**Hand-over after site visit: offset section for the 800 A busway**

The customer fits out factories and keeps meeting columns and pipe racks in the line of the run. They need a rigid, enclosed busway section that steps the run 500 mm sideways and carries on parallel. The only way across is a gap 145 mm wide, square to the run. We expect 1,000 a year at a middle price.

**Duty**
- Three phases and full neutral, 800 A, up to 690 V, 50 Hz, indoors at -5 to 40 °C.
- Fault: 30 kA for 1 s, 63 kA peak. IEC 61439-6 applies, with 8 mm clearance and 14 mm creepage.
- At full load: at most 220 W lost, and a housing at most 30 K above the room.
- IP54 once the joint covers are on.
- At most 32 kg, for two fitters. It hangs from one hanger under each end leg and takes 90 kg on top.
- An exposed earth contact takes a 150 N sideways push at its tip.
- The fitter must see the phase order from outside, even if a label is lost.

**Fixed by our existing joints and hangers**
- Joint centres lie 510 mm beyond each corner; the housing stops about 120 mm short of them.
- Four flat contacts stand on edge, 55 x 6 mm, at 17 mm pitch, bare for 48 mm, with tips 18 mm short of the joint centre.
- Two flat earth contacts, 112 x 3.5 mm, stand 77 mm apart inside. Their tips are 16 mm short, so they engage first.
- Joint covers lie 114 mm apart, above and below. Each end of each takes four M6 threads on 104 x 28 mm, centred 142.5 mm back from the joint centre.
- Hangers grip rims 128 mm wide over all, with an inward bead 1.5 mm wide and 3 mm high.

**Our shop** cuts, bends, welds and bolts up metal. Insulating is hand work, and dies must pay back at this volume.

---

## What the joints fix, and what they leave open

The joints settle the contacts, the housing's ends and its outside size of 128 x 114 mm. The path of the current, the insulation and the structure between the joints are open.

Three loads matter:

- **Heat.** Three loaded bars, each about 1.48 m long, must lose less than 220 W and pass it to the housing.
- **Fault force.** I estimate that the 63 kA peak pushes the bars apart with 31 kN/m. Over a bar 55 mm high that is 31 / 55 = 0.56 N/mm².
- **Handling.** 150 N acts on an earth contact that stands about 100 mm out of the housing.

## Getting round the column

| Choice | Alternative | Why it loses |
|---|---|---|
| Two square elbows | Two 45° bends | The slanting leg takes 500 mm of the run to step 500 mm; the gap is 145 mm |
| Bars closed into a stack | Bars kept at 17 mm pitch | 11 mm of still air conducts far less heat than 1 mm of polyester, and every span needs supports against the fault force |
| Unbroken bent bars | Straight bars bolted at the corners | Eight more contacts to heat up, inside a sealed housing |
| One bend radius for all bars | Nested radii | A bar toward the outside of one elbow lies toward the inside of the other, so nesting needs several tools |
| Aluminium channels pressed on the stack | Folded steel box | Steel is a poorer earth conductor, and magnetic steel close to the phases adds loss |

## Four bars that share one bend

The contact section, 55 x 6 mm, runs right through. Rounded edges leave 328 mm², so 800 A is 2.4 A/mm². Resistance is 0.0172 x 1.48 / 328 = 0.078 mΩ at 20 °C. Three bars lose 3 x 800² x 0.078 mΩ = 150 W cold, or about 190 W hot.

The bars stand on edge and bend across their 6 mm thickness, at 10 mm radius to the middle. Every bar has 500 mm between its elbows, so one tool and one stop serve all four. The price is a gap: bars at 7 mm pitch stand 7 x √2 - 6 = 3.9 mm apart in the elbows. The hand-wound tape uses that room.

Past the housing the bars spread to 17 mm pitch between 396 and 432 mm from the corner. They are straight again before the bare contact starts at 444 mm.

## Solid insulation, thin enough to pass heat

Each bar carries 0.5 mm of polyester film, which puts 1.0 mm between phases. A 0.5 mm wrap round the stack and a 0.5 mm liner on each web bring the build to earth to 1.5 mm. The wrap stops at 382 mm, inside the end seal; beyond it, film and liner leave 1.0 mm.

The stack is 57 mm high in a room of 62 mm. It stands on 2.5 mm laminate strips. Those on top are 2 mm, which leaves 0.5 mm for scatter.

## A housing that holds the fault

Two channel runs press on the stack, flanges outward, and two tray-shaped covers tie them together. The result is an I-section with a 42 mm waist, where nuts can be reached.

Taken as simply supported over the 58 mm between the flanges' middles, the web sees 0.56 x 58² / 8 = 235 N·mm per mm. At 6 mm thick that is 39 MPa, against about 65 MPa where welding has softened 6063. A 4 mm web would see 88 MPa.

Between bolts 240 mm apart, each channel also bends as a beam. Simply supported, it sees 31 x 240² / 8 = 223,000 N·mm on about 1,650 mm³, or 135 MPa, against about 160 MPa for 6063-T6 away from the welds.

Bolts stand at most 240 mm apart. One that takes a whole pitch carries 31 x 240 / 2 = 3.7 kN in shear; an M6 of class 8.8 bears about 9.6 kN. Channels and covers are drilled together at 6.2 mm, so that the bolts share the load.

The covers' left edge has a 9 mm lip and the right edge one of 2 mm. This shows the phase order.

## Earth contacts that survive the fitter

The housing is the protective conductor. At each end two Z-shaped plates are welded to the channels. Each has a 3.5 mm leaf, a 5 mm step that lands on the channel's end, and a tongue between the flanges. With 150 N at the tip, the leaf's root sees 150 x 97.5 / 229 mm³ = 64 MPa. If the tongue alone took the moment, it would see 150 x 102.5 / 200 mm³ = 77 MPa. Welded 6063 would not hold that; welded 6061 holds about 115 MPa.

## Keeping water out of open ends

- **Covers:** a 3 mm foam cord lies in a 2 mm groove in each flange. The cover squeezes it by a third and lands metal to metal.
- **Throats:** a foam pad backs the silicone that fills the room between bars, webs and cover.
- **Trays:** a cast block closes each end and carries the joint cover's threads. Silicone seals it and the gaps behind the earth plates.

## Pieces and how they are made

| Pieces | Material | Process and what it asks |
|---|---|---|
| 6 cover lengths | aluminium 6063-T6 | One extrusion; sawn, mitred, welded |
| 6 channel lengths | aluminium 6063-T6 | One extrusion; welded from the waist and flange faces, never toward the stack |
| 4 earth plates | aluminium 6061-T6 | Extruded Z, sawn; tongue milled back |
| 4 bars | copper ETP | Sawn, bent; contacts silvered |
| 2 liners | polyester film | Cut from the roll, bent hot |
| 6 edge strips | GPO-3 laminate | Sawn |
| 4 throat seals | EPDM foam | Die-cut |
| 2 labels | polyester film | Die-cut |
| 4 end blocks | aluminium A380 | Die-cast with draft and cored bosses; drilled, tapped |

Two main extrusion dies serve twelve housing lengths, and 4,000 end blocks a year share a casting die. Whether these and the earth plates' die pay back must be worked out from quotes before release. Film, tape, seal cord, silicone, 44 M6 bolts with nuts, and toothed conical washers are bought. The washers bite through the paint for earthing.

## Nothing is cut once the bars are in

1. Weld earth plates to the end channels and set their leaves to a gauge. Weld the cover and channel runs, and recut the cord grooves at the corners.
2. Clamp the bare housing on a steel dummy of the stack and drill it. Take it apart, deburr, wash, mask and powder-coat.
3. Slide the end blocks into the covers.
4. Insulate each bar, nest all four and wrap the stack. Add liners and press on the channels.
5. Fit strips, cords, foam and throat silicone on one side and clamp its cover on wet. Turn over and repeat.
6. Bolt both covers before the silicone sets. Seal blocks and plates, test earth continuity and insulation, and stick on the labels.

## Check against the brief

| Target | Verdict |
|---|---|
| 500 mm step through a 145 mm gap | Met: the middle leg is 128 mm wide |
| Joint and hanger sizes | Met as drawn; earth plates to be tried in a joint pack |
| 800 A, at most 220 W | Met by calculation: about 190 W |
| Housing at most 30 K above the room | To be tested; about 25 K estimated |
| -5 to 40 °C | To be tested; bars estimated at 77 °C in a 40 °C room, with 130 °C insulation |
| 690 V, 8 mm clearance, 14 mm creepage | Met: 11 mm between bare phases and 10 mm to earth, which leaves 2 mm for errors; creepage over 40 mm |
| 30 kA for 1 s, 63 kA peak | To be tested; the sums above cover the peak. 30 kA is 91 A/mm², which in 1 s heats the bars by about 55 K, from 77 to 132 °C; polyester melts near 250 °C |
| IP54 | To be tested |
| At most 32 kg | Met: 26.5 kg estimated, nearer 28 kg when the pieces are added up; copper is 17.3 kg |
| 90 kg on top | To be tested |
| 150 N on an earth contact | Met by calculation: at most 77 MPa against 115 |
| Phase order visible | Met: 9 and 2 mm lips |
| 1,000 a year, middle price | To be costed, with the dies' payback |

I accept some weak spots. An earth plate may start to yield at about 220 N, so the section must be slung by its housing. Taping the elbows and sealing the ends depend on careful hand work. The sealed section cannot be repaired on site: a damaged one is replaced whole, after both joint packs come out.

design.py (build123d, millimetres) builds the pieces and their assembly, and ends with product, the parts list, where each made piece names the folder of its shop programs. Its other words: bodies: what moves as one, the first standing still; joins: how the copies of a body hold; joints: a tree, each at 0 in the pose drawn; flexible: thin and springy; order: each copy with the way it comes from, and how far; stands: false if it is held, hung or bolted down; mounted: what a wall, door or bench holds; part_of: the larger machine; in_place: wound, tied or threaded where it sits; carries: the load of its use; yearly: how many are made in a year; spec: the ratings, loads, sizes and flows of such a product; tools: tool points with their payload.

FILE: design.py
"""Sandwich busway, Z-offset section: 800 A, three phases and neutral, the housing as earth."""
import math

from build123d import *


# The run. The middle leg lies along x, the near leg points to -y and the far leg to +y.
# Left and right are as seen from the near end. Lengths along a leg count from its corner on the centre line.
OFFSET = 500
LEG = 390  # to the housing's end
WIDTH = 128
HEIGHT = 114
WALL = 3
CORNER = OFFSET / 2
AXIS_Z = HEIGHT / 2
INNER, OUTER = 1, -1  # side of a leg: toward the middle leg, or away from it

# Covers: one extrusion
TRAY = 23  # depth inside the rims
BEAD_OUT, BEAD_HIGH = 1.5, 3  # along the rims, for hanger clamps
ROOT_CHAMFER = 2.5
LEFT_LIP, RIGHT_LIP = 9, 2
LEFT_RIB, RIGHT_RIB = 8, 3
RIB_AT, RIB_TIP, RIB_ROOT = 46, 2.5, 4
PROFILE_R = 0.5
CORNER_R = 3  # outside the elbows
NOTCH_WIDE, NOTCH_DEEP, NOTCH_R = 52, 4, 3  # lets the sealant under the end block and onto the cords' ends
COVER_HIGH = WALL + TRAY
ROOM_HIGH = HEIGHT - 2 * COVER_HIGH

# Bars and their insulation
BARS = 4
BAR_THICK, BAR_HIGH, BAR_EDGE_R = 6, 55, 1.5
BAR_TIP = 492
LEAD_IN, LEAD_ANGLE = 1, 30  # on both faces of each tip
END_PITCH = 17
SPLAY_FROM, SPLAY_TO, SPLAY_R = 396, 432, 19
FILM = 0.5  # two layers of 0.25
FILM_END = 439
TAPE, TAPE_FROM, TAPE_TO = 0.3, 402, 444
WRAP = 0.5  # two turns of 0.25 round the whole stack
WRAP_END = LEG - 8  # inside the throat's sealant
LINER = 0.5  # thickness
LINER_KNEE, LINER_END, LINER_FLARE, LINER_R = 394, 410, 14, 5
ELBOW_R = 10  # to each bar's middle; with one radius the bars stand 3.9 apart in the elbows, which is room for their tape
STACK_PITCH = BAR_THICK + 2 * FILM
STACK_HIGH = BAR_HIGH + 2 * (FILM + WRAP)
STACK_HALF = BARS / 2 * STACK_PITCH + WRAP + LINER
OUTER_BAR, INNER_BAR = 1.5, 0.5  # pitches from the centre line

# Side channels: one extrusion, whose web bears on the stack
WEB, FLANGE, FLANGE_R = 6, 4, 4  # the web bears a short circuit even where welding has softened it
WEB_IN = STACK_HALF
WEB_OUT = WEB_IN + WEB
FLANGE_PLAY = 2  # to the cover's rib, for the scatter of stack and weldments
FLANGE_EDGE = RIB_AT - FLANGE_PLAY
NOSE_R = 8  # on the webs inside each elbow, clear of the stack's bend
CORD, GROOVE_AT, GROOVE_WIDE, GROOVE_DEEP = 3, 20, 3.2, 2  # the seal to each cover
CORD_R = 3 * CORD  # round the elbows
CORD_AT = ROOM_HIGH / 2 - GROOVE_DEEP + CORD / 2
CORD_END = LEG - NOTCH_DEEP

# Earth plates: an extruded Z of leaf, step and tongue
PLATE_GAP = 77  # 10 of air to the outer bars, of which the scatter of weld, splay and stack must leave 8
PLATE_HIGH, PLATE_THICK, PLATE_TIP, PLATE_R = 112, 3.5, 494, 6
PLATE_LEAD_IN = 0.8
PLATE_OUT = PLATE_GAP / 2 + PLATE_THICK
STEP_PLAY = 1.5  # the channels stand so far past covers and blocks; the gap is filled with sealant
STEP_AT = LEG + STEP_PLAY
STEP_THICK, STEP_R = 5, 2
TONGUE_LONG, TONGUE_PLAY = 12, 0.5  # laps on the web, between the flanges
TONGUE_HIGH = ROOM_HIGH - 2 * (FLANGE + TONGUE_PLAY)

# Edge strips and throat seals
EDGE_ROOM = (ROOM_HIGH - STACK_HIGH) / 2
STRIP_PLAY = 0.5  # beside the strips and over the top ones; the stack stands on the bottom ones
STRIP_WIDE = 2 * (WEB_IN - STRIP_PLAY)
STRIP_FROM = 35  # leaves the elbows free for the laps of the wrap
THROAT = LEG - 12  # sealant lies ahead of this, the foam seal behind it
SEAL_LONG, SEAL_THICK = 10, 4
SEAL_WIDE = 2 * WEB_IN + 1
STRIP_TO = THROAT - SEAL_LONG - 2  # leaves the seal room to bulge

# End blocks
BLOCK_LONG, BLOCK_WALL, BLOCK_PLAY = 45, 4, 0.5
BLOCK_FLOOR = 4
BLOCK_WIDE = WIDTH - 2 * (WALL + BLOCK_PLAY)
BLOCK_AT = LEG - BLOCK_LONG / 2
BLOCK_PARTING = 3
DRAFT_OUT, DRAFT_IN, DRAFT_CORE = 1, 2.5, 3
BOSS_R, POCKET_R, BLOCK_R = 8, 2.5, 1.5
FLOOR_R = 1.5
SIDE_CHAMFER, FOOT_CHAMFER = 5, 3  # round the rear face: a sealant groove against the rims and the floor
TAP_ALONG, TAP_ACROSS, TAP_SINK = 28, 104, 8
TAP_DEEP = 10
BOSS_CORE, CORE_R = 9, 1  # hollows each boss under its thread

# Bolts through covers and flanges
THREAD, THREAD_PITCH = 6, 1
BOLT_HOLE = 6.2  # covers and flanges are drilled together before coating, clamped on a steel dummy of the stack
BLOCK_HOLE = 6.6  # ISO 273
BOLT_ROW = 35  # both covers have the same pattern
CORNER_BOLT, FIRST_BOLT, END_BOLT = 30, 90, 330
MIDDLE_BOLT = -40
BOLT_LONG, BLOCK_BOLT_LONG, BOLT_HEAD = 20, 25, 4  # ISO 4017
HEXAGON, HEXAGON_FACE, NUT_HIGH = 10, 9.5, 5.2  # ISO 4032
WASHER_BORE, WASHER_D, WASHER_THICK = 6.1, 14, 1.3  # NF E 25-511

# Labels
LABEL_WIDE, LABEL_THICK, LABEL_R = 54, 0.25, 1
RATING_LONG, RATING_AT = 140, 36
PHASE_LONG, PHASE_AT = 36, 126

UP = (Align.CENTER, Align.CENTER, Align.MIN)
DOWN = (Align.CENTER, Align.CENTER, Align.MAX)
LEG_HOLES = [(CORNER_BOLT, OUTER * BOLT_ROW)] + [(x, side * BOLT_ROW) for x in (FIRST_BOLT, END_BOLT) for side in (OUTER, INNER)]
BLOCK_HOLES = [(BLOCK_AT, side * BOLT_ROW) for side in (OUTER, INNER)]
TAPS = [(i * TAP_ALONG / 2, j * TAP_ACROSS / 2) for i in (1, -1) for j in (1, -1)]
MIDDLE_HOLES = [(x, side * BOLT_ROW) for side in (1, -1)
                for x in (MIDDLE_BOLT, FIRST_BOLT - CORNER, CORNER - FIRST_BOLT, side * (CORNER_BOLT - CORNER))]


# Covers. Each lies along x with its tray open upward, and z = 0 on the face toward the stack.

def cover_outline(lip):
    """The extrusion's corners as (y, z); lip is the sign of y on the side of the deep lip."""
    edge, rim = WIDTH / 2, WIDTH / 2 - WALL
    bead = rim - BEAD_OUT
    tray = [(edge, COVER_HIGH), (bead, COVER_HIGH), (bead, COVER_HIGH - BEAD_HIGH), (rim, COVER_HIGH - BEAD_HIGH),
            (rim, WALL + ROOT_CHAMFER), (rim - ROOT_CHAMFER, WALL)]
    left = [(RIB_AT, 0), (RIB_AT, -LEFT_RIB), (RIB_AT + RIB_TIP, -LEFT_RIB), (RIB_AT + RIB_ROOT, 0), (rim, 0),
            (rim, BEAD_HIGH - LEFT_LIP), (bead, BEAD_HIGH - LEFT_LIP), (bead, -LEFT_LIP), (edge, -LEFT_LIP)]
    right = [(RIB_AT, 0), (RIB_AT, -RIGHT_RIB), (RIB_AT + RIB_ROOT, -RIGHT_RIB), (RIB_AT + RIB_ROOT, 0), (rim, 0),
             (rim, -RIGHT_LIP), (edge, -RIGHT_LIP)]
    return [(lip * y, z) for y, z in left + tray + [(-y, z) for y, z in reversed(right + tray)]][::lip]


def cover_profile(lip):
    with BuildSketch() as profile:
        Polygon(*cover_outline(lip), align=None)
        fillet(profile.vertices(), PROFILE_R)
    return profile.sketch


def mitre_tips(hand):
    """The two sharp corners of a middle cover's plan."""
    return [(end * (CORNER + WIDTH / 2), -end * hand * WIDTH / 2) for end in (1, -1)]


def tip_centre(x, y):
    return x - math.copysign(CORNER_R, x), y - math.copysign(CORNER_R, y)


def cover(lip, plan, tips, holes):
    """A length of the extrusion, sawn to the plan, rounded at the mitres' tips and drilled."""
    profile = cover_profile(lip)
    with BuildPart() as length:
        with BuildSketch(Plane.YZ):
            add(profile)
        extrude(amount=OFFSET, both=True)
        with BuildSketch():
            Polygon(*plan, align=None)
        extrude(amount=HEIGHT, both=True, mode=Mode.INTERSECT)
        with BuildSketch(Plane.XY.offset(-LEFT_LIP)):
            with Locations(*tips):
                Rectangle(2 * CORNER_R, 2 * CORNER_R)
            with Locations(*[tip_centre(*tip) for tip in tips]):
                Circle(CORNER_R, mode=Mode.SUBTRACT)
        extrude(amount=HEIGHT, mode=Mode.SUBTRACT)
        with Locations(*holes):
            Hole(BOLT_HOLE / 2)
    return length.part


def leg_cover(lip):
    half = WIDTH / 2
    length = cover(lip, [(-half, -half), (LEG, -half), (LEG, half), (half, half)], [(-half, -half)], LEG_HOLES + BLOCK_HOLES)
    with BuildPart() as notched:
        add(length)
        with BuildSketch(), Locations((LEG, 0)):
            RectangleRounded(2 * NOTCH_DEEP, NOTCH_WIDE, NOTCH_R)
        extrude(amount=WALL, mode=Mode.SUBTRACT)
    return notched.part


def middle_cover(lip):
    half = WIDTH / 2
    plan = [(lip * half - CORNER, -half), (lip * half + CORNER, -half), (CORNER - lip * half, half), (-CORNER - lip * half, half)]
    return cover(lip, plan, mitre_tips(lip), [(x, lip * y) for x, y in MIDDLE_HOLES])


def mirrored(piece):
    with BuildPart() as image:
        add(piece)
        mirror(about=Plane.XZ, mode=Mode.REPLACE)
    return image.part


def make_top_near_cover():
    return leg_cover(OUTER)


def make_top_middle_cover():
    return middle_cover(1)


def make_top_far_cover():
    return leg_cover(INNER)


def make_bottom_near_cover():
    return mirrored(make_top_near_cover())


def make_bottom_middle_cover():
    return middle_cover(-1)


def make_bottom_far_cover():
    return mirrored(make_top_far_cover())


# Side channels. Each lies along x beside the centre line, with z = 0 at half height.

def channel_profile():
    with BuildSketch() as profile:
        with Locations((WEB_IN, 0)):
            Rectangle(FLANGE_EDGE - WEB_IN, ROOM_HIGH, align=(Align.MIN, Align.CENTER))
        with Locations((WEB_OUT, 0)):
            RectangleRounded(WIDTH, ROOM_HIGH - 2 * FLANGE, FLANGE_R, align=(Align.MIN, Align.CENTER), mode=Mode.SUBTRACT)
        with Locations((GROOVE_AT, 0)), GridLocations(0, ROOM_HIGH - GROOVE_DEEP, 1, 2):
            Rectangle(GROOVE_WIDE, GROOVE_DEEP, mode=Mode.SUBTRACT)
        fillet([v for v in profile.vertices() if abs(v.Y) >= ROOM_HIGH / 2 - GROOVE_DEEP or v.X > BOLT_ROW], PROFILE_R)
    return profile.sketch


def end_bolts(side):
    return [x for x, y in LEG_HOLES + BLOCK_HOLES if y * side > 0]


def middle_bolts(side):
    return [side * x for x, y in MIDDLE_HOLES if y * side > 0]


def channel(plan, bolts, elbows):
    """A length of the extrusion, sawn to the plan and drilled.

    elbows: for each mitre, the x of the centre line's corner, the way that this end points, and whether it lies inside or outside the bend.
    """
    profile = channel_profile()
    with BuildPart() as length:
        with BuildSketch(Plane.YZ):
            add(profile)
        extrude(amount=OFFSET, both=True)
        with BuildSketch():
            Polygon(*plan, align=None)
        extrude(amount=HEIGHT, both=True, mode=Mode.INTERSECT)
        for corner, way, side in elbows:
            # The web's nose
            if side == INNER:
                with BuildSketch(), Locations((corner - way * WEB_IN, WEB_IN)):
                    Rectangle(2 * NOSE_R, 2 * NOSE_R)
                    with Locations((-way * NOSE_R, NOSE_R)):
                        Circle(NOSE_R, mode=Mode.SUBTRACT)
                extrude(amount=HEIGHT, both=True, mode=Mode.SUBTRACT)
            # The cords' grooves, recut through the weld with a radius for the cord to lie on
            for level in (ROOM_HIGH / 2 - GROOVE_DEEP, -ROOM_HIGH / 2):
                with BuildSketch(Plane.XY.offset(level)), Locations((corner - way * side * GROOVE_AT, GROOVE_AT)):
                    with Locations((-way * CORD_R / 2, side * CORD_R / 2)):
                        Rectangle(CORD_R, CORD_R)
                    with Locations((-way * CORD_R, side * CORD_R)):
                        Circle(CORD_R - GROOVE_WIDE / 2, mode=Mode.SUBTRACT)
                extrude(amount=GROOVE_DEEP, mode=Mode.SUBTRACT)
        with Locations(*[(x, BOLT_ROW) for x in bolts]):
            Hole(BOLT_HOLE / 2)
    return length.part


def end_channel(side):
    return channel([(0, 0), (STEP_AT, 0), (STEP_AT, RIB_AT), (side * RIB_AT, RIB_AT)], end_bolts(side), [(0, -1, side)])


def middle_channel(side):
    """The channel at the back (1) or front (-1) of the middle leg, with its outer corner at -x."""
    plan = [(-CORNER, 0), (CORNER, 0), (CORNER - RIB_AT, RIB_AT), (-CORNER - RIB_AT, RIB_AT)]
    return channel(plan, middle_bolts(side), [(-CORNER, -1, OUTER), (CORNER, 1, INNER)])


def make_inner_end_channel():
    return end_channel(INNER)


def make_outer_end_channel():
    return mirrored(end_channel(OUTER))


def make_back_channel():
    return middle_channel(1)


def make_front_channel():
    return middle_channel(-1)


# Earth plates, in the same frame as the end channels

def plate_profile():
    """The tongue lies on a channel's web and the step on its faced end, where the flanges back the leaf's root; the tip is bevelled."""
    face, inside, heel = STEP_AT + STEP_THICK, PLATE_GAP / 2, STEP_AT - TONGUE_LONG
    bevel = PLATE_TIP - PLATE_LEAD_IN / math.tan(math.radians(LEAD_ANGLE))
    leaf_root, tongue_root = (face, inside), (STEP_AT, WEB_OUT + STEP_THICK)
    leaf = [(bevel, inside), (PLATE_TIP, inside + PLATE_LEAD_IN), (PLATE_TIP, PLATE_OUT - PLATE_LEAD_IN), (bevel, PLATE_OUT), (STEP_AT, PLATE_OUT)]
    tongue = [(heel, WEB_OUT + STEP_THICK), (heel, WEB_OUT), (face, WEB_OUT)]
    with BuildSketch() as profile:
        Polygon(leaf_root, *leaf, tongue_root, *tongue, align=None)
        for corners, radius in (([leaf_root, tongue_root], STEP_R), (leaf + tongue, PROFILE_R)):
            fillet([profile.vertices().sort_by_distance(corner)[0] for corner in corners], radius)
    return profile.sketch


def make_earth_plate():
    """Its tinned end, 112 x 3.5, meets the joint pack's pressure plate."""
    profile = plate_profile()
    with BuildPart() as plate:
        with BuildSketch():
            add(profile)
        extrude(amount=PLATE_HIGH / 2, both=True)
        with BuildSketch(Plane.XZ):
            RectangleRounded(PLATE_TIP, PLATE_HIGH, PLATE_R, align=(Align.MIN, Align.CENTER))
        extrude(amount=WIDTH, both=True, mode=Mode.INTERSECT)
        # The tongue is cut back to enter the waist, and chamfered clear of the flanges' fillets
        with BuildSketch(Plane.YZ.offset(STEP_AT)):
            Rectangle(WIDTH, HEIGHT)
            half = [(WEB_OUT, TONGUE_HIGH / 2 - FLANGE_R), (WEB_OUT + FLANGE_R, TONGUE_HIGH / 2), (PLATE_OUT, TONGUE_HIGH / 2)]
            Polygon(*[(y, -z) for y, z in half], *reversed(half), align=None, mode=Mode.SUBTRACT)
        extrude(amount=-TONGUE_LONG, mode=Mode.SUBTRACT)
    return plate.part


# The stack. Each layer is drawn left of the centre line about the run's middle; half a turn gives its fellow on the right.

def layer_path(left, ends, end_radius=SPLAY_R, beside=0):
    """Corners and bend radii of a layer, from the near end to the far.

    ends: (along, left) of its points on each leg, outward. beside: how far it lies left of the bar whose elbows it follows.
    """
    near = [(-CORNER - aside, -along) for along, aside in reversed(ends)]
    far = [(CORNER - aside, along) for along, aside in ends]
    knees = [end_radius] * (len(ends) - 1)
    return near + [(-CORNER - left, left), (CORNER - left, left)] + far, knees + [ELBOW_R + beside, ELBOW_R - beside] + knees


def bar_path(place, tip=BAR_TIP):
    tight, spread = place * STACK_PITCH, place * END_PITCH
    return layer_path(tight, [(SPLAY_FROM, tight), (SPLAY_TO, spread), (tip, spread)])


def liner_path():
    left = STACK_HALF - LINER / 2
    return layer_path(left, [(LINER_KNEE, left), (LINER_END, left + LINER_FLARE)], LINER_R, left - OUTER_BAR * STACK_PITCH)


def bar_section(over=0, hollow=None):
    """The bar's section with so much wrapped over it, less the section with hollow over it."""
    with BuildSketch() as section:
        RectangleRounded(BAR_THICK + 2 * over, BAR_HIGH + 2 * over, BAR_EDGE_R + over)
        if hollow is not None:
            RectangleRounded(BAR_THICK + 2 * hollow, BAR_HIGH + 2 * hollow, BAR_EDGE_R + hollow, mode=Mode.SUBTRACT)
    return section.sketch


def swept(section, corners, radii):
    """A section on edge, led along a level path."""
    heading = (Vector(corners[1]) - Vector(corners[0])).normalized()
    with BuildPart() as layer:
        with BuildLine() as path:
            FilletPolyline(*corners, radius=radii)
        with BuildSketch(Plane(corners[0], x_dir=Vector(0, 0, 1).cross(heading), z_dir=heading)):
            add(section)
        sweep(path=path.wire())
    return layer.part


def splay_tape(place):
    """Lapped over the film where the bars have parted, and down onto the bar at the film's end."""
    spread = place * END_PITCH
    first = spread - place * (END_PITCH - STACK_PITCH) * (SPLAY_TO - TAPE_FROM) / (SPLAY_TO - SPLAY_FROM)
    lap = swept(bar_section(FILM + TAPE, FILM), [(TAPE_FROM, first), (SPLAY_TO, spread), (FILM_END, spread)], SPLAY_R)
    cuff = bar_section(FILM + TAPE, 0)
    with BuildPart() as tape:
        add(lap)
        with BuildSketch(Plane.YZ.offset(FILM_END)), Locations((spread, 0)):
            add(cuff)
        extrude(amount=TAPE_TO - FILM_END)
    return tape.part


def conductor(place):
    """The bare ends, 55 x 6 at 17 pitch, go between the joint pack's splice plates; bevels lead them in."""
    corners, radii = bar_path(place)
    bent, face, long = swept(bar_section(), corners, radii), BAR_THICK / 2, LEAD_IN / math.tan(math.radians(LEAD_ANGLE))
    with BuildPart() as bar:
        add(bent)
        with BuildSketch(), Locations(Location(corners[0], 0), Location(corners[-1], 180)):
            Polygon((face - LEAD_IN, 0), (face, 0), (face, long), align=None)
            Polygon((-face, 0), (LEAD_IN - face, 0), (-face, long), align=None)
        extrude(amount=BAR_HIGH, both=True, mode=Mode.SUBTRACT)
    return bar.part


def make_outer_bar():
    return conductor(OUTER_BAR)


def make_inner_bar():
    return conductor(INNER_BAR)


def bar_film(place):
    """Sheet film on the straights, and narrow tape half-lapped to the same build at the bends; drawn without their stepped laps"""
    return swept(bar_section(FILM, 0), *bar_path(place, FILM_END))


def make_outer_film():
    return bar_film(OUTER_BAR)


def make_inner_film():
    return bar_film(INNER_BAR)


def make_outer_tape():
    return splay_tape(OUTER_BAR)


def make_inner_tape():
    return splay_tape(INNER_BAR)


def make_liner():
    return swept(Rectangle(LINER, STACK_HIGH), *liner_path())


def stack_envelope(over):
    """The four bars as one body, with so much wrapped over them."""
    beside = BAR_THICK / 2 + over
    left = OUTER_BAR * STACK_PITCH + beside
    corners, radii = layer_path(left, [(WRAP_END, left)], beside=beside)
    with BuildPart() as envelope:
        with BuildSketch() as plan:
            Polygon(*reversed(corners + [(-x, -y) for x, y in corners]), align=None)
            for (x, y), radius in zip(corners[1:], radii):
                fillet([plan.vertices().sort_by_distance((side * x, side * y))[0] for side in (1, -1)], radius)
        extrude(amount=BAR_HIGH / 2 + over, both=True)
        levels = envelope.edges().group_by(Axis.Z)
        fillet([edge for edge in levels[0] + levels[-1] if abs(edge.center().Y) < THROAT], BAR_EDGE_R + over)
    return envelope.part


def make_stack_wrap():
    """Folded round the nested bars, slit and taped over at the elbows; drawn without its laps"""
    outside, inside = stack_envelope(FILM + WRAP), stack_envelope(FILM)
    with BuildPart() as wrap:
        add(outside)
        add(inside, mode=Mode.SUBTRACT)
    return wrap.part


def edge_strip(length, thickness):
    with BuildPart() as strip:
        Box(length, STRIP_WIDE, thickness, align=UP)
    return strip.part


def make_leg_strip():
    return edge_strip(STRIP_TO - STRIP_FROM, EDGE_ROOM)


def make_middle_strip():
    return edge_strip(OFFSET - 2 * STRIP_FROM, EDGE_ROOM)


def make_top_leg_strip():
    return edge_strip(STRIP_TO - STRIP_FROM, EDGE_ROOM - STRIP_PLAY)


def make_top_middle_strip():
    return edge_strip(OFFSET - 2 * STRIP_FROM, EDGE_ROOM - STRIP_PLAY)


# Seals

def make_seal_cord():
    """One length from end to end of a side's groove. It is drawn free; the cover squeezes it by a third and lands on the flange."""
    corners, _ = layer_path(GROOVE_AT, [(CORD_END, GROOVE_AT)])
    return swept(Circle(CORD / 2), corners, CORD_R)


def make_throat_seal():
    """A pad of closed-cell EPDM foam on the wrap, from web to web, which backs the sealant. It is drawn free; the cover squeezes it to 2.5."""
    with BuildPart() as seal:
        with BuildSketch():
            RectangleRounded(SEAL_LONG, SEAL_WIDE, PROFILE_R)
        extrude(amount=SEAL_THICK)
    return seal.part


def throat_section(count, wide, over):
    """The room between webs, cover and so many bodies side by side, each so wide and with so much over its copper."""
    profile, valley = channel_profile(), (ROOM_HIGH - BAR_HIGH) / 2 + BAR_EDGE_R
    with BuildSketch() as section:
        with Locations((0, ROOM_HIGH / 2)):
            Rectangle(2 * (WEB_IN + PROFILE_R), EDGE_ROOM, align=(Align.CENTER, Align.MAX))
            Rectangle(2 * (WEB_IN - LINER), valley, align=(Align.CENTER, Align.MAX))
        with GridLocations(wide, 0, count, 1):
            RectangleRounded(wide, BAR_HIGH + 2 * over, BAR_EDGE_R + over, mode=Mode.SUBTRACT)
        for turn in (0, 180):
            add(profile, rotation=turn, mode=Mode.SUBTRACT)
    return section.sketch


def make_throat_sealant():
    """Silicone, knifed into the open throat and left a little proud; the cover beds on it wet, and the surplus leaves by its notch."""
    on_wrap, on_bars = throat_section(1, 2 * (WEB_IN - LINER), FILM + WRAP), throat_section(BARS, STACK_PITCH, FILM)
    with BuildPart() as sealant:
        # Over the end of the wrap
        with BuildSketch(Plane.YZ.offset(THROAT)):
            add(on_wrap)
        extrude(amount=WRAP_END - THROAT)
        # On the films, and in the valleys between the bars' edges; drawn to their very roots
        with BuildSketch(Plane.YZ.offset(WRAP_END)):
            add(on_bars)
        extrude(amount=STEP_AT - WRAP_END)
    return sealant.part


def make_plate_sealant():
    """One bead of silicone across the mouth, and behind both steps until it shows at their outer edges."""
    profile = channel_profile()
    foot, top, parting = ROOM_HIGH / 2, PLATE_HIGH / 2, ROOM_HIGH / 2 + WALL + BLOCK_PARTING
    lean = (top - parting) * math.tan(math.radians(DRAFT_OUT))
    with BuildPart() as sealant:
        # Between block and steps
        with BuildSketch(Plane.XZ.offset(-WEB_OUT)):
            Polygon((LEG, foot), (STEP_AT, foot), (STEP_AT, top), (LEG - lean, top), (LEG, parting), align=None)
        extrude(amount=WEB_OUT - PLATE_OUT)
        # In the grooves, up to the cords' ends
        with BuildSketch(Plane.YZ.offset(CORD_END)):
            with Locations((GROOVE_AT, foot - GROOVE_DEEP / 2)):
                Rectangle(GROOVE_WIDE + 2 * PROFILE_R, GROOVE_DEEP)
            add(profile, mode=Mode.SUBTRACT)
        extrude(amount=STEP_AT - CORD_END)
        mirror(about=Plane.XZ)
        # In the cover's notch, between the throat's sealant and the block
        with BuildSketch(Plane.XY.offset(foot)):
            with Locations((LEG, 0)):
                RectangleRounded(2 * NOTCH_DEEP, NOTCH_WIDE, NOTCH_R)
            split(bisect_by=Plane.YZ.offset(STEP_AT), keep=Keep.BOTTOM)
        extrude(amount=WALL)
    return sealant.part


def make_block_sealant():
    """One bead of silicone in the open groove round an end block's rear face: down one rim, across the floor and up the other, tooled flush."""
    casting, profile = end_block_casting(), cover_profile(1)
    lean = (TRAY - BLOCK_PARTING) * math.tan(math.radians(DRAFT_OUT))
    rear, tray, mouth = Plane.YZ.offset(lean - BLOCK_LONG / 2), WIDTH - 2 * WALL, SIDE_CHAMFER + 2 * BLOCK_PLAY
    with BuildPart() as sealant:
        with BuildSketch(rear), GridLocations(tray - mouth, 0, 2, 1):
            Rectangle(mouth, TRAY, align=(Align.CENTER, Align.MIN))
        extrude(amount=SIDE_CHAMFER - lean)
        with BuildSketch(rear):
            Rectangle(tray, FOOT_CHAMFER, align=(Align.CENTER, Align.MIN))
        extrude(amount=FOOT_CHAMFER)
        add(casting, mode=Mode.SUBTRACT)
        with BuildSketch(Plane.YZ), Locations((0, -WALL)):
            add(profile)
        extrude(amount=BLOCK_LONG, both=True, mode=Mode.SUBTRACT)
    return sealant.part


# End blocks and labels

def boss_cores():
    """The hollows under the end block's four threads."""
    high = TRAY - TAP_DEEP
    with BuildPart() as cores:
        with Locations(*TAPS):
            Cone(BOSS_CORE / 2, BOSS_CORE / 2 - high * math.tan(math.radians(DRAFT_CORE)), high, align=UP)
        fillet(cores.edges().group_by(Axis.Z)[-1], CORE_R)
    return cores.part


def end_block_casting():
    cores = boss_cores()
    with BuildPart() as casting:
        for depth in (TRAY - BLOCK_PARTING, -BLOCK_PARTING):
            with BuildSketch(Plane.XY.offset(BLOCK_PARTING)) as plan:
                Rectangle(BLOCK_LONG, BLOCK_WIDE)
                chamfer(plan.vertices().group_by(Axis.X)[0], SIDE_CHAMFER)
                fillet(plan.vertices().group_by(Axis.X)[-1], BLOCK_R)
            extrude(amount=depth, taper=DRAFT_OUT)
        # Chamfers and rebates, which clear the rims' roots and beads
        side, shelf = BLOCK_WIDE / 2, TRAY - BEAD_HIGH - BLOCK_PLAY
        lean = (TRAY - shelf) * math.tan(math.radians(DRAFT_IN))
        with BuildSketch(Plane.YZ):
            Polygon((side - ROOT_CHAMFER, 0), (side, 0), (side, ROOT_CHAMFER), align=None)
            Polygon((side - BEAD_OUT, shelf), (side, shelf), (side, TRAY), (side - BEAD_OUT - lean, TRAY), align=None)
            mirror(about=Plane.YZ)
        extrude(amount=BLOCK_LONG, both=True, mode=Mode.SUBTRACT)
        # The sealant groove under the rear edge
        with BuildSketch(Plane.XZ), Locations((-BLOCK_LONG / 2, 0)):
            Polygon((0, 0), (FOOT_CHAMFER, 0), (0, FOOT_CHAMFER), align=None)
        extrude(amount=BLOCK_WIDE, both=True, mode=Mode.SUBTRACT)
        # Pocket between four corner bosses
        with BuildSketch(Plane.XY.offset(TRAY)) as pocket:
            Rectangle(BLOCK_LONG - 2 * BLOCK_WALL, BLOCK_WIDE - 2 * (BLOCK_WALL + BEAD_OUT))
            with GridLocations(TAP_ALONG + 2 * BOSS_R, TAP_ACROSS + 2 * BOSS_R, 2, 2):
                Rectangle(4 * BOSS_R, 4 * BOSS_R, mode=Mode.SUBTRACT)
            fillet([v for v in pocket.vertices() if abs(v.X) > TAP_ALONG / 2 or abs(v.Y) > TAP_ACROSS / 2], POCKET_R)
            fillet([v for v in pocket.vertices() if abs(v.X) < BOSS_R and abs(v.Y) < TAP_ACROSS / 2], BOSS_R)
        extrude(amount=BLOCK_FLOOR - TRAY, mode=Mode.SUBTRACT)
        walls = [f for f in casting.faces() if abs(f.normal_at().Z) < 1e-6]
        draft(walls, Plane.XY.offset(TRAY), DRAFT_IN)
        fillet(casting.edges().filter_by_position(Axis.Z, BLOCK_FLOOR - 0.1, BLOCK_FLOOR + 0.1), FLOOR_R)
        add(cores, mode=Mode.SUBTRACT)
    return casting.part


def make_end_block():
    """Die casting that closes a tray's end and carries the joint cover on four M6 threads (ISO 261)."""
    casting = end_block_casting()
    with BuildPart() as block:
        add(casting)
        with Locations((0, 0, TRAY)), Locations(*TAPS):
            CounterSinkHole(THREAD / 2, TAP_SINK / 2, TRAY, 90)
        with GridLocations(0, 2 * BOLT_ROW, 1, 2):
            Hole(BLOCK_HOLE / 2)
    return block.part


def label(length):
    with BuildPart() as film:
        with BuildSketch():
            RectangleRounded(length, LABEL_WIDE, LABEL_R)
        extrude(amount=LABEL_THICK)
    return film.part


def make_rating_label():
    return label(RATING_LONG)


def make_phase_label():
    return label(PHASE_LONG)


# Standard parts

def hexagon(high):
    """A hexagon on z = 0 with its top corners turned off at 30 degrees."""
    with BuildPart() as head:
        with BuildSketch():
            RegularPolygon(HEXAGON / 2, 6, major_radius=False)
        extrude(amount=high)
        Cone(HEXAGON_FACE / 2 + high / math.tan(math.radians(30)), HEXAGON_FACE / 2, high, align=UP, mode=Mode.INTERSECT)
    return head.part


def hexagon_bolt(length):
    head = hexagon(BOLT_HEAD)
    with BuildPart() as screw:
        add(head)
        Cylinder(THREAD / 2, length, align=DOWN)
        chamfer(screw.edges().sort_by(Axis.Z)[0], 0.6 * THREAD_PITCH)
    return screw.part


def make_bolt():
    return hexagon_bolt(BOLT_LONG)


def make_block_bolt():
    return hexagon_bolt(BLOCK_BOLT_LONG)


def make_nut():
    body = hexagon(NUT_HIGH)
    with BuildPart() as nut:
        add(body)
        Hole(THREAD / 2)
    return nut.part


def make_spring_washer():
    """A conical contact washer, 2.1 high when free, whose teeth bite through the paint; drawn pressed flat and plain"""
    with BuildPart() as washer:
        Cylinder(WASHER_D / 2, WASHER_THICK, align=UP)
        Hole(WASHER_BORE / 2)
    return washer.part


# Places: the three legs on the centre line, and from there the inner faces of the two covers
MIDDLE = Pos(0, 0, AXIS_Z)
NEAR = Pos(-CORNER, 0, AXIS_Z) * Rot(0, 0, -90)
FAR = Pos(CORNER, 0, AXIS_Z) * Rot(0, 0, 90)
OVER = Rot(180, 0, 0)
TOP = Pos(0, 0, ROOM_HIGH / 2)
BOTTOM = OVER * TOP
LEFT_RIGHT = [MIDDLE, MIDDLE * Rot(0, 0, 180)]
ENDS = [leg * face for face in (BOTTOM, TOP) for leg in (NEAR, FAR)]
SPLAYS = [NEAR * OVER, FAR, NEAR, FAR * OVER]  # near and far on the left, then on the right
STRIP_SEATS = [end * Pos((STRIP_FROM + STRIP_TO) / 2, 0, -EDGE_ROOM) for end in ENDS]
ROWS = [(MIDDLE, 1, MIDDLE_HOLES), (NEAR, OUTER, LEG_HOLES + BLOCK_HOLES), (FAR, INNER, LEG_HOLES + BLOCK_HOLES)]
# Each bolt's place on a cover's inner face, and whether it holds an end block: bottom left, bottom right, top left, top right
BOLTED = [(leg * Pos(x, y) * face, (x, y) in BLOCK_HOLES)
          for face in (BOTTOM, TOP) for side in (1, -1) for leg, left, holes in ROWS for x, y in holes if y * left * side > 0]
HEAD_SEATS = [hole * Pos(0, 0, WALL) for hole, in_block in BOLTED if not in_block]
BLOCK_SEATS = [hole * Pos(0, 0, WALL + BLOCK_FLOOR) for hole, in_block in BOLTED if in_block]
NUT_SEATS = [hole * OVER * Pos(0, 0, FLANGE) for hole, _ in BOLTED]

if __name__ == "__main__":
    outer_channel, inner_channel = make_outer_end_channel(), make_inner_end_channel()
    outer_bar, inner_bar, outer_film, inner_film = make_outer_bar(), make_inner_bar(), make_outer_film(), make_inner_film()
    outer_tape, inner_tape, liner = make_outer_tape(), make_inner_tape(), make_liner()
    leg_strip, top_leg_strip, end_block, earth_plate = make_leg_strip(), make_top_leg_strip(), make_end_block(), make_earth_plate()
    throat_seal, seal_cord = make_throat_seal(), make_seal_cord()
    throat_sealant, plate_sealant, block_sealant = make_throat_sealant(), make_plate_sealant(), make_block_sealant()
    bolt, block_bolt, spring_washer, nut = make_bolt(), make_block_bolt(), make_spring_washer(), make_nut()
    assembly = Compound(children=[
        MIDDLE * BOTTOM * make_bottom_middle_cover(),  # Bottom middle cover-1
        NEAR * BOTTOM * make_bottom_near_cover(),  # Bottom near cover-1
        FAR * BOTTOM * make_bottom_far_cover(),  # Bottom far cover-1
        MIDDLE * TOP * make_top_middle_cover(),  # Top middle cover-1
        NEAR * TOP * make_top_near_cover(),  # Top near cover-1
        FAR * TOP * make_top_far_cover(),  # Top far cover-1
        LEFT_RIGHT[0] * make_back_channel(),  # Back channel-1
        LEFT_RIGHT[1] * make_front_channel(),  # Front channel-1
        *[leg * outer_channel for leg in (NEAR, FAR)],  # Outer end channel
        *[leg * inner_channel for leg in (FAR, NEAR)],  # Inner end channel
        *[end * Pos(BLOCK_AT, 0, WALL) * end_block for end in ENDS],  # End block
        *[side * outer_bar for side in LEFT_RIGHT],  # Outer bar
        *[side * inner_bar for side in LEFT_RIGHT],  # Inner bar
        *[side * outer_film for side in LEFT_RIGHT],  # Outer film
        *[side * inner_film for side in LEFT_RIGHT],  # Inner film
        *[splay * outer_tape for splay in SPLAYS],  # Outer tape
        *[splay * inner_tape for splay in SPLAYS],  # Inner tape
        *[side * liner for side in LEFT_RIGHT],  # Liner
        MIDDLE * make_stack_wrap(),  # Stack wrap-1
        *[splay * earth_plate for splay in SPLAYS],  # Earth plate
        MIDDLE * BOTTOM * Pos(0, 0, -EDGE_ROOM) * make_middle_strip(),  # Middle strip-1
        MIDDLE * TOP * Pos(0, 0, -EDGE_ROOM) * make_top_middle_strip(),  # Top middle strip-1
        *[seat * leg_strip for seat in STRIP_SEATS[:2]],  # Leg strip
        *[seat * top_leg_strip for seat in STRIP_SEATS[2:]],  # Top leg strip
        *[end * Pos(THROAT - SEAL_LONG / 2, 0, -(EDGE_ROOM + SEAL_THICK) / 2) * throat_seal for end in ENDS],  # Throat seal
        *[end * Pos(0, 0, -ROOM_HIGH / 2) * throat_sealant for end in ENDS],  # Throat sealant
        *[side * Pos(0, 0, level * CORD_AT) * seal_cord for level in (-1, 1) for side in LEFT_RIGHT],  # Seal cord
        *[end * Pos(0, 0, -ROOM_HIGH / 2) * plate_sealant for end in ENDS],  # Plate sealant
        *[end * Pos(BLOCK_AT, 0, WALL) * block_sealant for end in ENDS],  # Block sealant
        MIDDLE * TOP * Pos(RATING_AT, 0, WALL) * make_rating_label(),  # Rating label-1
        MIDDLE * TOP * Pos(PHASE_AT, 0, WALL) * make_phase_label(),  # Phase label-1
        *[seat * Pos(0, 0, WASHER_THICK) * bolt for seat in HEAD_SEATS],  # Bolt
        *[seat * Pos(0, 0, WASHER_THICK) * block_bolt for seat in BLOCK_SEATS],  # Block bolt
        *[seat * spring_washer for seat in NUT_SEATS + HEAD_SEATS + BLOCK_SEATS],  # Spring washer
        *[seat * Pos(0, 0, WASHER_THICK) * nut for seat in NUT_SEATS],  # Nut
    ])


PAINT = "#b3c0c7 paint"  # powder; masked where earth current passes
YELLOW_ZINC = "yellow zinc steel"
ABOVE, BELOW, FRONT, BACK = [0, 0, 1], [0, 0, -1], [0, -1, 0], [0, 1, 0]
LEFT, RIGHT = [-1, 1, 0], [1, -1, 0]  # along the mitres, so that all three legs close at once


def made(material, finish, *names, **more):
    return {name: {"folder": name.lower().replace(" ", "_"), "material": material, "finish": finish, **more} for name in names}


def put(way, travel, *copies):
    return {"put": list(copies), "from": way, "travel": travel}


def cover_group(level, near_block, far_block):
    """Three lengths are welded, drilled with their channels, deburred, washed and coated; then the end blocks slide in under the beads."""
    return {"group": f"{level} cover", "steps": [
        {"put": [f"{level} middle cover-1"]},
        put(FRONT, WIDTH, f"{level} near cover-1"), put(BACK, WIDTH, f"{level} far cover-1"),
        put(FRONT, 2 * BLOCK_LONG, near_block), put(BACK, 2 * BLOCK_LONG, far_block)]}


def channel_groups(name, n, channels):
    """Each end length gets its earth plate, which is then set to a gauge and tinned at its tip.

    The three lengths are welded, recut at the grooves' corners, drilled with their covers, deburred, washed and coated outside.
    Both sides come off one jig, which gauges the bars' offset too.
    """
    near, middle, far = channels
    return [{"group": f"{name} near", "steps": [{"put": [near]}, put(FRONT, WIDTH, f"Earth plate-{2 * n - 1}")]},
            {"group": f"{name} far", "steps": [{"put": [far]}, put(BACK, WIDTH, f"Earth plate-{2 * n}")]},
            {"group": name, "steps": [{"put": [middle]}, put(FRONT, WIDTH, f"@{name} near"), put(BACK, WIDTH, f"@{name} far")]}]


def bar_group(pole, kind, n):
    return {"group": pole, "steps": [
        {"put": [f"{kind} bar-{n}"]},
        {"put": [f"{kind} film-{n}"], "in_place": "wound"},
        {"put": [f"{kind} tape-{2 * n - 1}", f"{kind} tape-{2 * n}"], "in_place": "wound"}]}


def batch(name, count, index, after=0):
    return [f"{name}-{after + index * count + n + 1}" for n in range(count)]


def bolting(level, outside):
    """The bottom (0) or top (1) cover is bolted through its finished holes; nothing is cut once the stack is in.

    Bolts go in from outside; washers and nuts come in through the waist, left and then right.
    """
    heads, blocks, nuts = len(HEAD_SEATS) // 2, len(BLOCK_SEATS) // 2, len(NUT_SEATS) // 4
    washers = batch("Spring washer", heads, level, len(NUT_SEATS)) + batch("Spring washer", blocks, level, len(NUT_SEATS + HEAD_SEATS))
    return [put(outside, 2 * COVER_HIGH, *washers),
            put(outside, 2 * COVER_HIGH, *batch("Bolt", heads, level), *batch("Block bolt", blocks, level)),
            *[{"put": batch(name, nuts, 2 * level + k), "path": [[0, 0, -outside[2] * ROOM_HIGH / 4], [-side * WIDTH / 2, side * WIDTH / 2, 0]]}
              for k, side in enumerate((1, -1)) for name in ("Spring washer", "Nut")]]


def closing(level, name, outside):
    """With the bottom (0) or top (1) turned up: edge strips, cords, throat seals and their sealant go in, and the cover is clamped on."""
    return [put(outside, HEIGHT, *STRIPS[level]),
            put(outside, HEIGHT, *batch("Seal cord", 2, level)),
            put(outside, HEIGHT, *batch("Throat seal", 2, level)),
            {"put": batch("Throat sealant", 2, level), "in_place": "poured"},
            put(outside, HEIGHT, f"@{name} cover")]


COVERS = {level: [f"{level} {leg} cover-1" for leg in ("near", "middle", "far")] for level in ("Bottom", "Top")}
SIDES = [("Left side", 1, ["Outer end channel-1", "Back channel-1", "Inner end channel-1"]),
         ("Right side", 2, ["Inner end channel-2", "Front channel-1", "Outer end channel-2"])]
CHANNELS = [length for *_, channels in SIDES for length in channels]
# Each earth plate with its channel and end (0 near, 1 far), and each end block's number with its cover and end
PLATES = [(f"Earth plate-{2 * n - 1 + end}", channels[2 * end], end) for _, n, channels in SIDES for end in (0, 1)]
BLOCKS = [(2 * level + end + 1, covers[2 * end], end) for level, covers in enumerate(COVERS.values()) for end in (0, 1)]
STRIPS = [["Middle strip-1", *batch("Leg strip", 2, 0)], ["Top middle strip-1", *batch("Top leg strip", 2, 0)]]
BOLTS = batch("Bolt", len(HEAD_SEATS), 0) + batch("Block bolt", len(BLOCK_SEATS), 0)
NUTS = [f"Nut-{n}" for kind in (False, True) for n, (_, in_block) in enumerate(BOLTED, 1) if in_block == kind]
POLES = [("L1", "Outer", 1), ("L2", "Inner", 1), ("L3", "Inner", 2), ("N", "Outer", 2)]  # from left to right
FAULT_BAR = 5.6  # the stack's pressure on both webs at the peak of a short circuit
HAND = 150  # newtons on an earth plate's tip, as a joint pack is fitted

# Supply: up to 690 V, 800 A, 50 Hz, from the joint pack at one end to the pack at the other, one unbroken bar a pole.
# Earth: from plate to plate through the welded channels. Covers and end blocks are bonded to them by bare faces with joint compound,
# and by the toothed conical washers under each head and nut.
# Short circuit: the 63 kA peak drives both webs outward with 31 kN a metre; the covers tie them together by the bolts, in shear.
# There are no cables, drives or fuses: the breaker that feeds the run protects it.
product = {
    "name": "Sandwich busway Z-offset section, 800 A",
    "yearly": 1000,
    "part_of": "busway run",
    "pieces": {
        **made("aluminium 6063-T6", PAINT, *[f"{level} {leg} cover" for level in ("Bottom", "Top") for leg in ("near", "middle", "far")]),
        **made("aluminium 6061-T6", PAINT, "Earth plate"),  # the contact end is bare tin
        **made("aluminium 6063-T6", PAINT, "Back channel", "Front channel", "Outer end channel", "Inner end channel"),
        **made("aluminium A380", "#bdb7ad aluminium", "End block", threads=[
            {"male": False, "d": THREAD, "pitch": THREAD_PITCH, "from": [x, y, TRAY], "to": [x, y, TRAY - TAP_DEEP]} for x, y in TAPS]),
        **made("copper ETP", "#f2ecdf silver", "Outer bar", "Inner bar"),  # only the contact ends are plated
        **made("polyester film", "#d5dbdc plastic", "Liner", flexible=True),
        **made("GPO-3 laminate", "#a8382c plastic", "Middle strip", "Leg strip", "Top middle strip", "Top leg strip"),
        **made("foam", "black rubber", "Throat seal"),
        **made("polyester film", "white plastic", "Rating label", "Phase label"),
        **{f"{kind} film": {"bought": "polyester insulating film 0.25, two layers, with adhesive tape 0.06 x 9 at the bends, class B",
                            "material": "polyester film", "finish": "#f1eee6 plastic", "grams": 115, "flexible": True} for kind in ("Outer", "Inner")},
        "Stack wrap": {"bought": "polyester insulating film 0.25, class B, two layers", "material": "polyester film",
                       "finish": "#f1eee6 plastic", "grams": 145, "flexible": True},
        **{f"{kind} tape": {"bought": "adhesive polyester insulating tape 19 wide, white, class B", "material": "polyester film",
                            "finish": "#f6f3ea plastic", "grams": 3} for kind in ("Outer", "Inner")},
        "Seal cord": {"bought": "closed-cell EPDM foam cord 3, from the reel", "material": "foam", "finish": "black rubber", "grams": 5},
        **{f"{kind} sealant": {"bought": "two-part neutral-cure silicone paste, non-slump, from the mixing cartridge", "material": "silicone",
                               "finish": f"{colour} rubber", "grams": 2}
           for kind, colour in (("Throat", "black"), ("Plate", "black"), ("Block", "#7d8385"))},
        "Bolt": {"bought": f"ISO4017 M{THREAD}x{BOLT_LONG}", "finish": YELLOW_ZINC},
        "Block bolt": {"bought": f"ISO4017 M{THREAD}x{BLOCK_BOLT_LONG}", "finish": YELLOW_ZINC},
        "Spring washer": {"bought": "toothed conical contact washer M6, NF E 25-511, 6.1 x 14 x 1.3", "material": "zinc steel",
                          "finish": YELLOW_ZINC, "grams": 1.3},
        "Nut": {"bought": "ISO4032 M6", "finish": YELLOW_ZINC},
    },
    "bodies": {"section": ["Bottom middle cover-1"]},
    "joins": [
        # TIG welds right through the covers' mitres, dressed flush on both faces
        *[[f"{level} {leg} cover-1", f"{level} middle cover-1", "weld"] for level in ("Bottom", "Top") for leg in ("near", "far")],
        # Unbroken TIG welds shut the channels' mitres from the waist and from each flange's face, where they fuse the groove's floor and
        # fill it. Faces and grooves are then recut, so that the cords lie on solid metal; beads are not drawn
        *[[end, middle, "weld"] for *_, (near, middle, far) in SIDES for end in (near, far)],
        # One unbroken TIG fillet of 4 in the waist joins tongue and step to the web and both flanges; none faces the stack
        *[[plate, length, "weld"] for plate, length, _ in PLATES],
        # The throats' sealant sticks to cover and webs, and is only cast against the films; the cords keep it off the bolted faces
        *[[f"Throat sealant-{n}", wall, "glue"] for n, length, end in BLOCKS for wall in (length, *[web for _, web, at in PLATES if at == end])],
        # At blocks and plates it is gunned in last, so it stays off the faces that carry earth current
        *[[f"Plate sealant-{n}", wall, "glue"] for n, _, end in BLOCKS for *walls, at in PLATES if at == end for wall in walls],
        *[[f"{kind} sealant-{n}", f"End block-{n}", "glue"] for n, *_ in BLOCKS for kind in ("Plate", "Block")],
        *[[f"Block sealant-{n}", length, "glue"] for n, length, _ in BLOCKS],
        # Class 8.8 bolts at 9 N m, with medium-strength thread lock
        *[[bolt, nut, "glue"] for bolt, nut in zip(BOLTS, NUTS)],
        # Self-adhesive throat seals, edge strips, tapes and labels
        *[[seal, "Stack wrap-1", "glue"] for seal in batch("Throat seal", len(ENDS), 0)],
        *[[strip, "Stack wrap-1", "glue"] for strips in STRIPS for strip in strips],
        *[[f"{kind} tape-{2 * n - k}", f"{kind} {under}-{n}", "glue"] for _, kind, n in POLES for k in (0, 1) for under in ("film", "bar")],
        *[[f"{kind} label-1", "Top middle cover-1", "glue"] for kind in ("Rating", "Phase")],
    ],
    "joints": [],  # nothing moves
    "order": [
        cover_group("Bottom", "End block-1", "End block-2"),
        cover_group("Top", "End block-3", "End block-4"),
        *[group for run in SIDES for group in channel_groups(*run)],
        *[bar_group(*pole) for pole in POLES],
        # The stack is nested in a turnover jig, whose combs set the ends, and which presses the webs on until both covers are bolted
        {"put": ["@L1"]},
        *[put(RIGHT, WIDTH, layer) for layer in ("@L2", "@L3", "@N")],
        {"put": ["Stack wrap-1"], "in_place": "wound"},
        *[put(RIGHT, WIDTH, layer) for layer in ("Liner-2", "@Right side")],
        *[put(LEFT, WIDTH, layer) for layer in ("Liner-1", "@Left side")],
        *closing(0, "Bottom", BELOW),
        *closing(1, "Top", ABOVE),
        *bolting(1, ABOVE),
        *bolting(0, BELOW),
        # Gunned in from outside with a nozzle of 3, and tooled
        *[{"put": batch(f"{kind} sealant", len(BLOCKS), 0), "in_place": "poured"} for kind in ("Block", "Plate")],
        put(ABOVE, HEIGHT, "Rating label-1", "Phase label-1"),
    ],
    "carries": [{"on": ["Top middle cover-1"], "newtons": 900}],  # the heavy load of IEC 61439-6, 90 kg
    "stands": False,
    "mounted": ["Bottom near cover-1", "Bottom far cover-1"],  # hung by a hanger under each leg
    "spec": {
        "size": [OFFSET + WIDTH, 2 * PLATE_TIP, HEIGHT],
        "grams": 26500,
        "volts": 690, "amps": 800, "hz": 50, "ka": 30, "bil_kv": 8, "watts_lost": 190, "cooling": "AN",
        "loads": [*[{"in": length, "bar": FAULT_BAR} for length in CHANNELS],  # no fluid: a magnetic force, for milliseconds
                  {"on": "Earth plate-1", "newtons": HAND, "way": [1, 0, 0], "at": [-CORNER - PLATE_OUT, -BAR_TIP, AXIS_Z]}],
        "ip": 54,
        # Bar ends and earth plates are for the maker's own joint pack, the blocks' threads for its covers
        "mates": [*[[f"{kind} bar-{n}", f"bar {BAR_HIGH}x{BAR_THICK}"] for _, kind, n in POLES],
                  *[[plate, f"earth plate {PLATE_HIGH}x{PLATE_THICK}"] for plate, *_ in PLATES],
                  *[[block, f"M{THREAD}"] for block in batch("End block", len(ENDS), 0)]],
        # The section is sealed, and is changed whole once both joint packs are out
        "swap": {"pull": ABOVE, "grip": "Top middle cover-1", "release": "joint pack bolts", "live": False, "tools": True},
    },
}
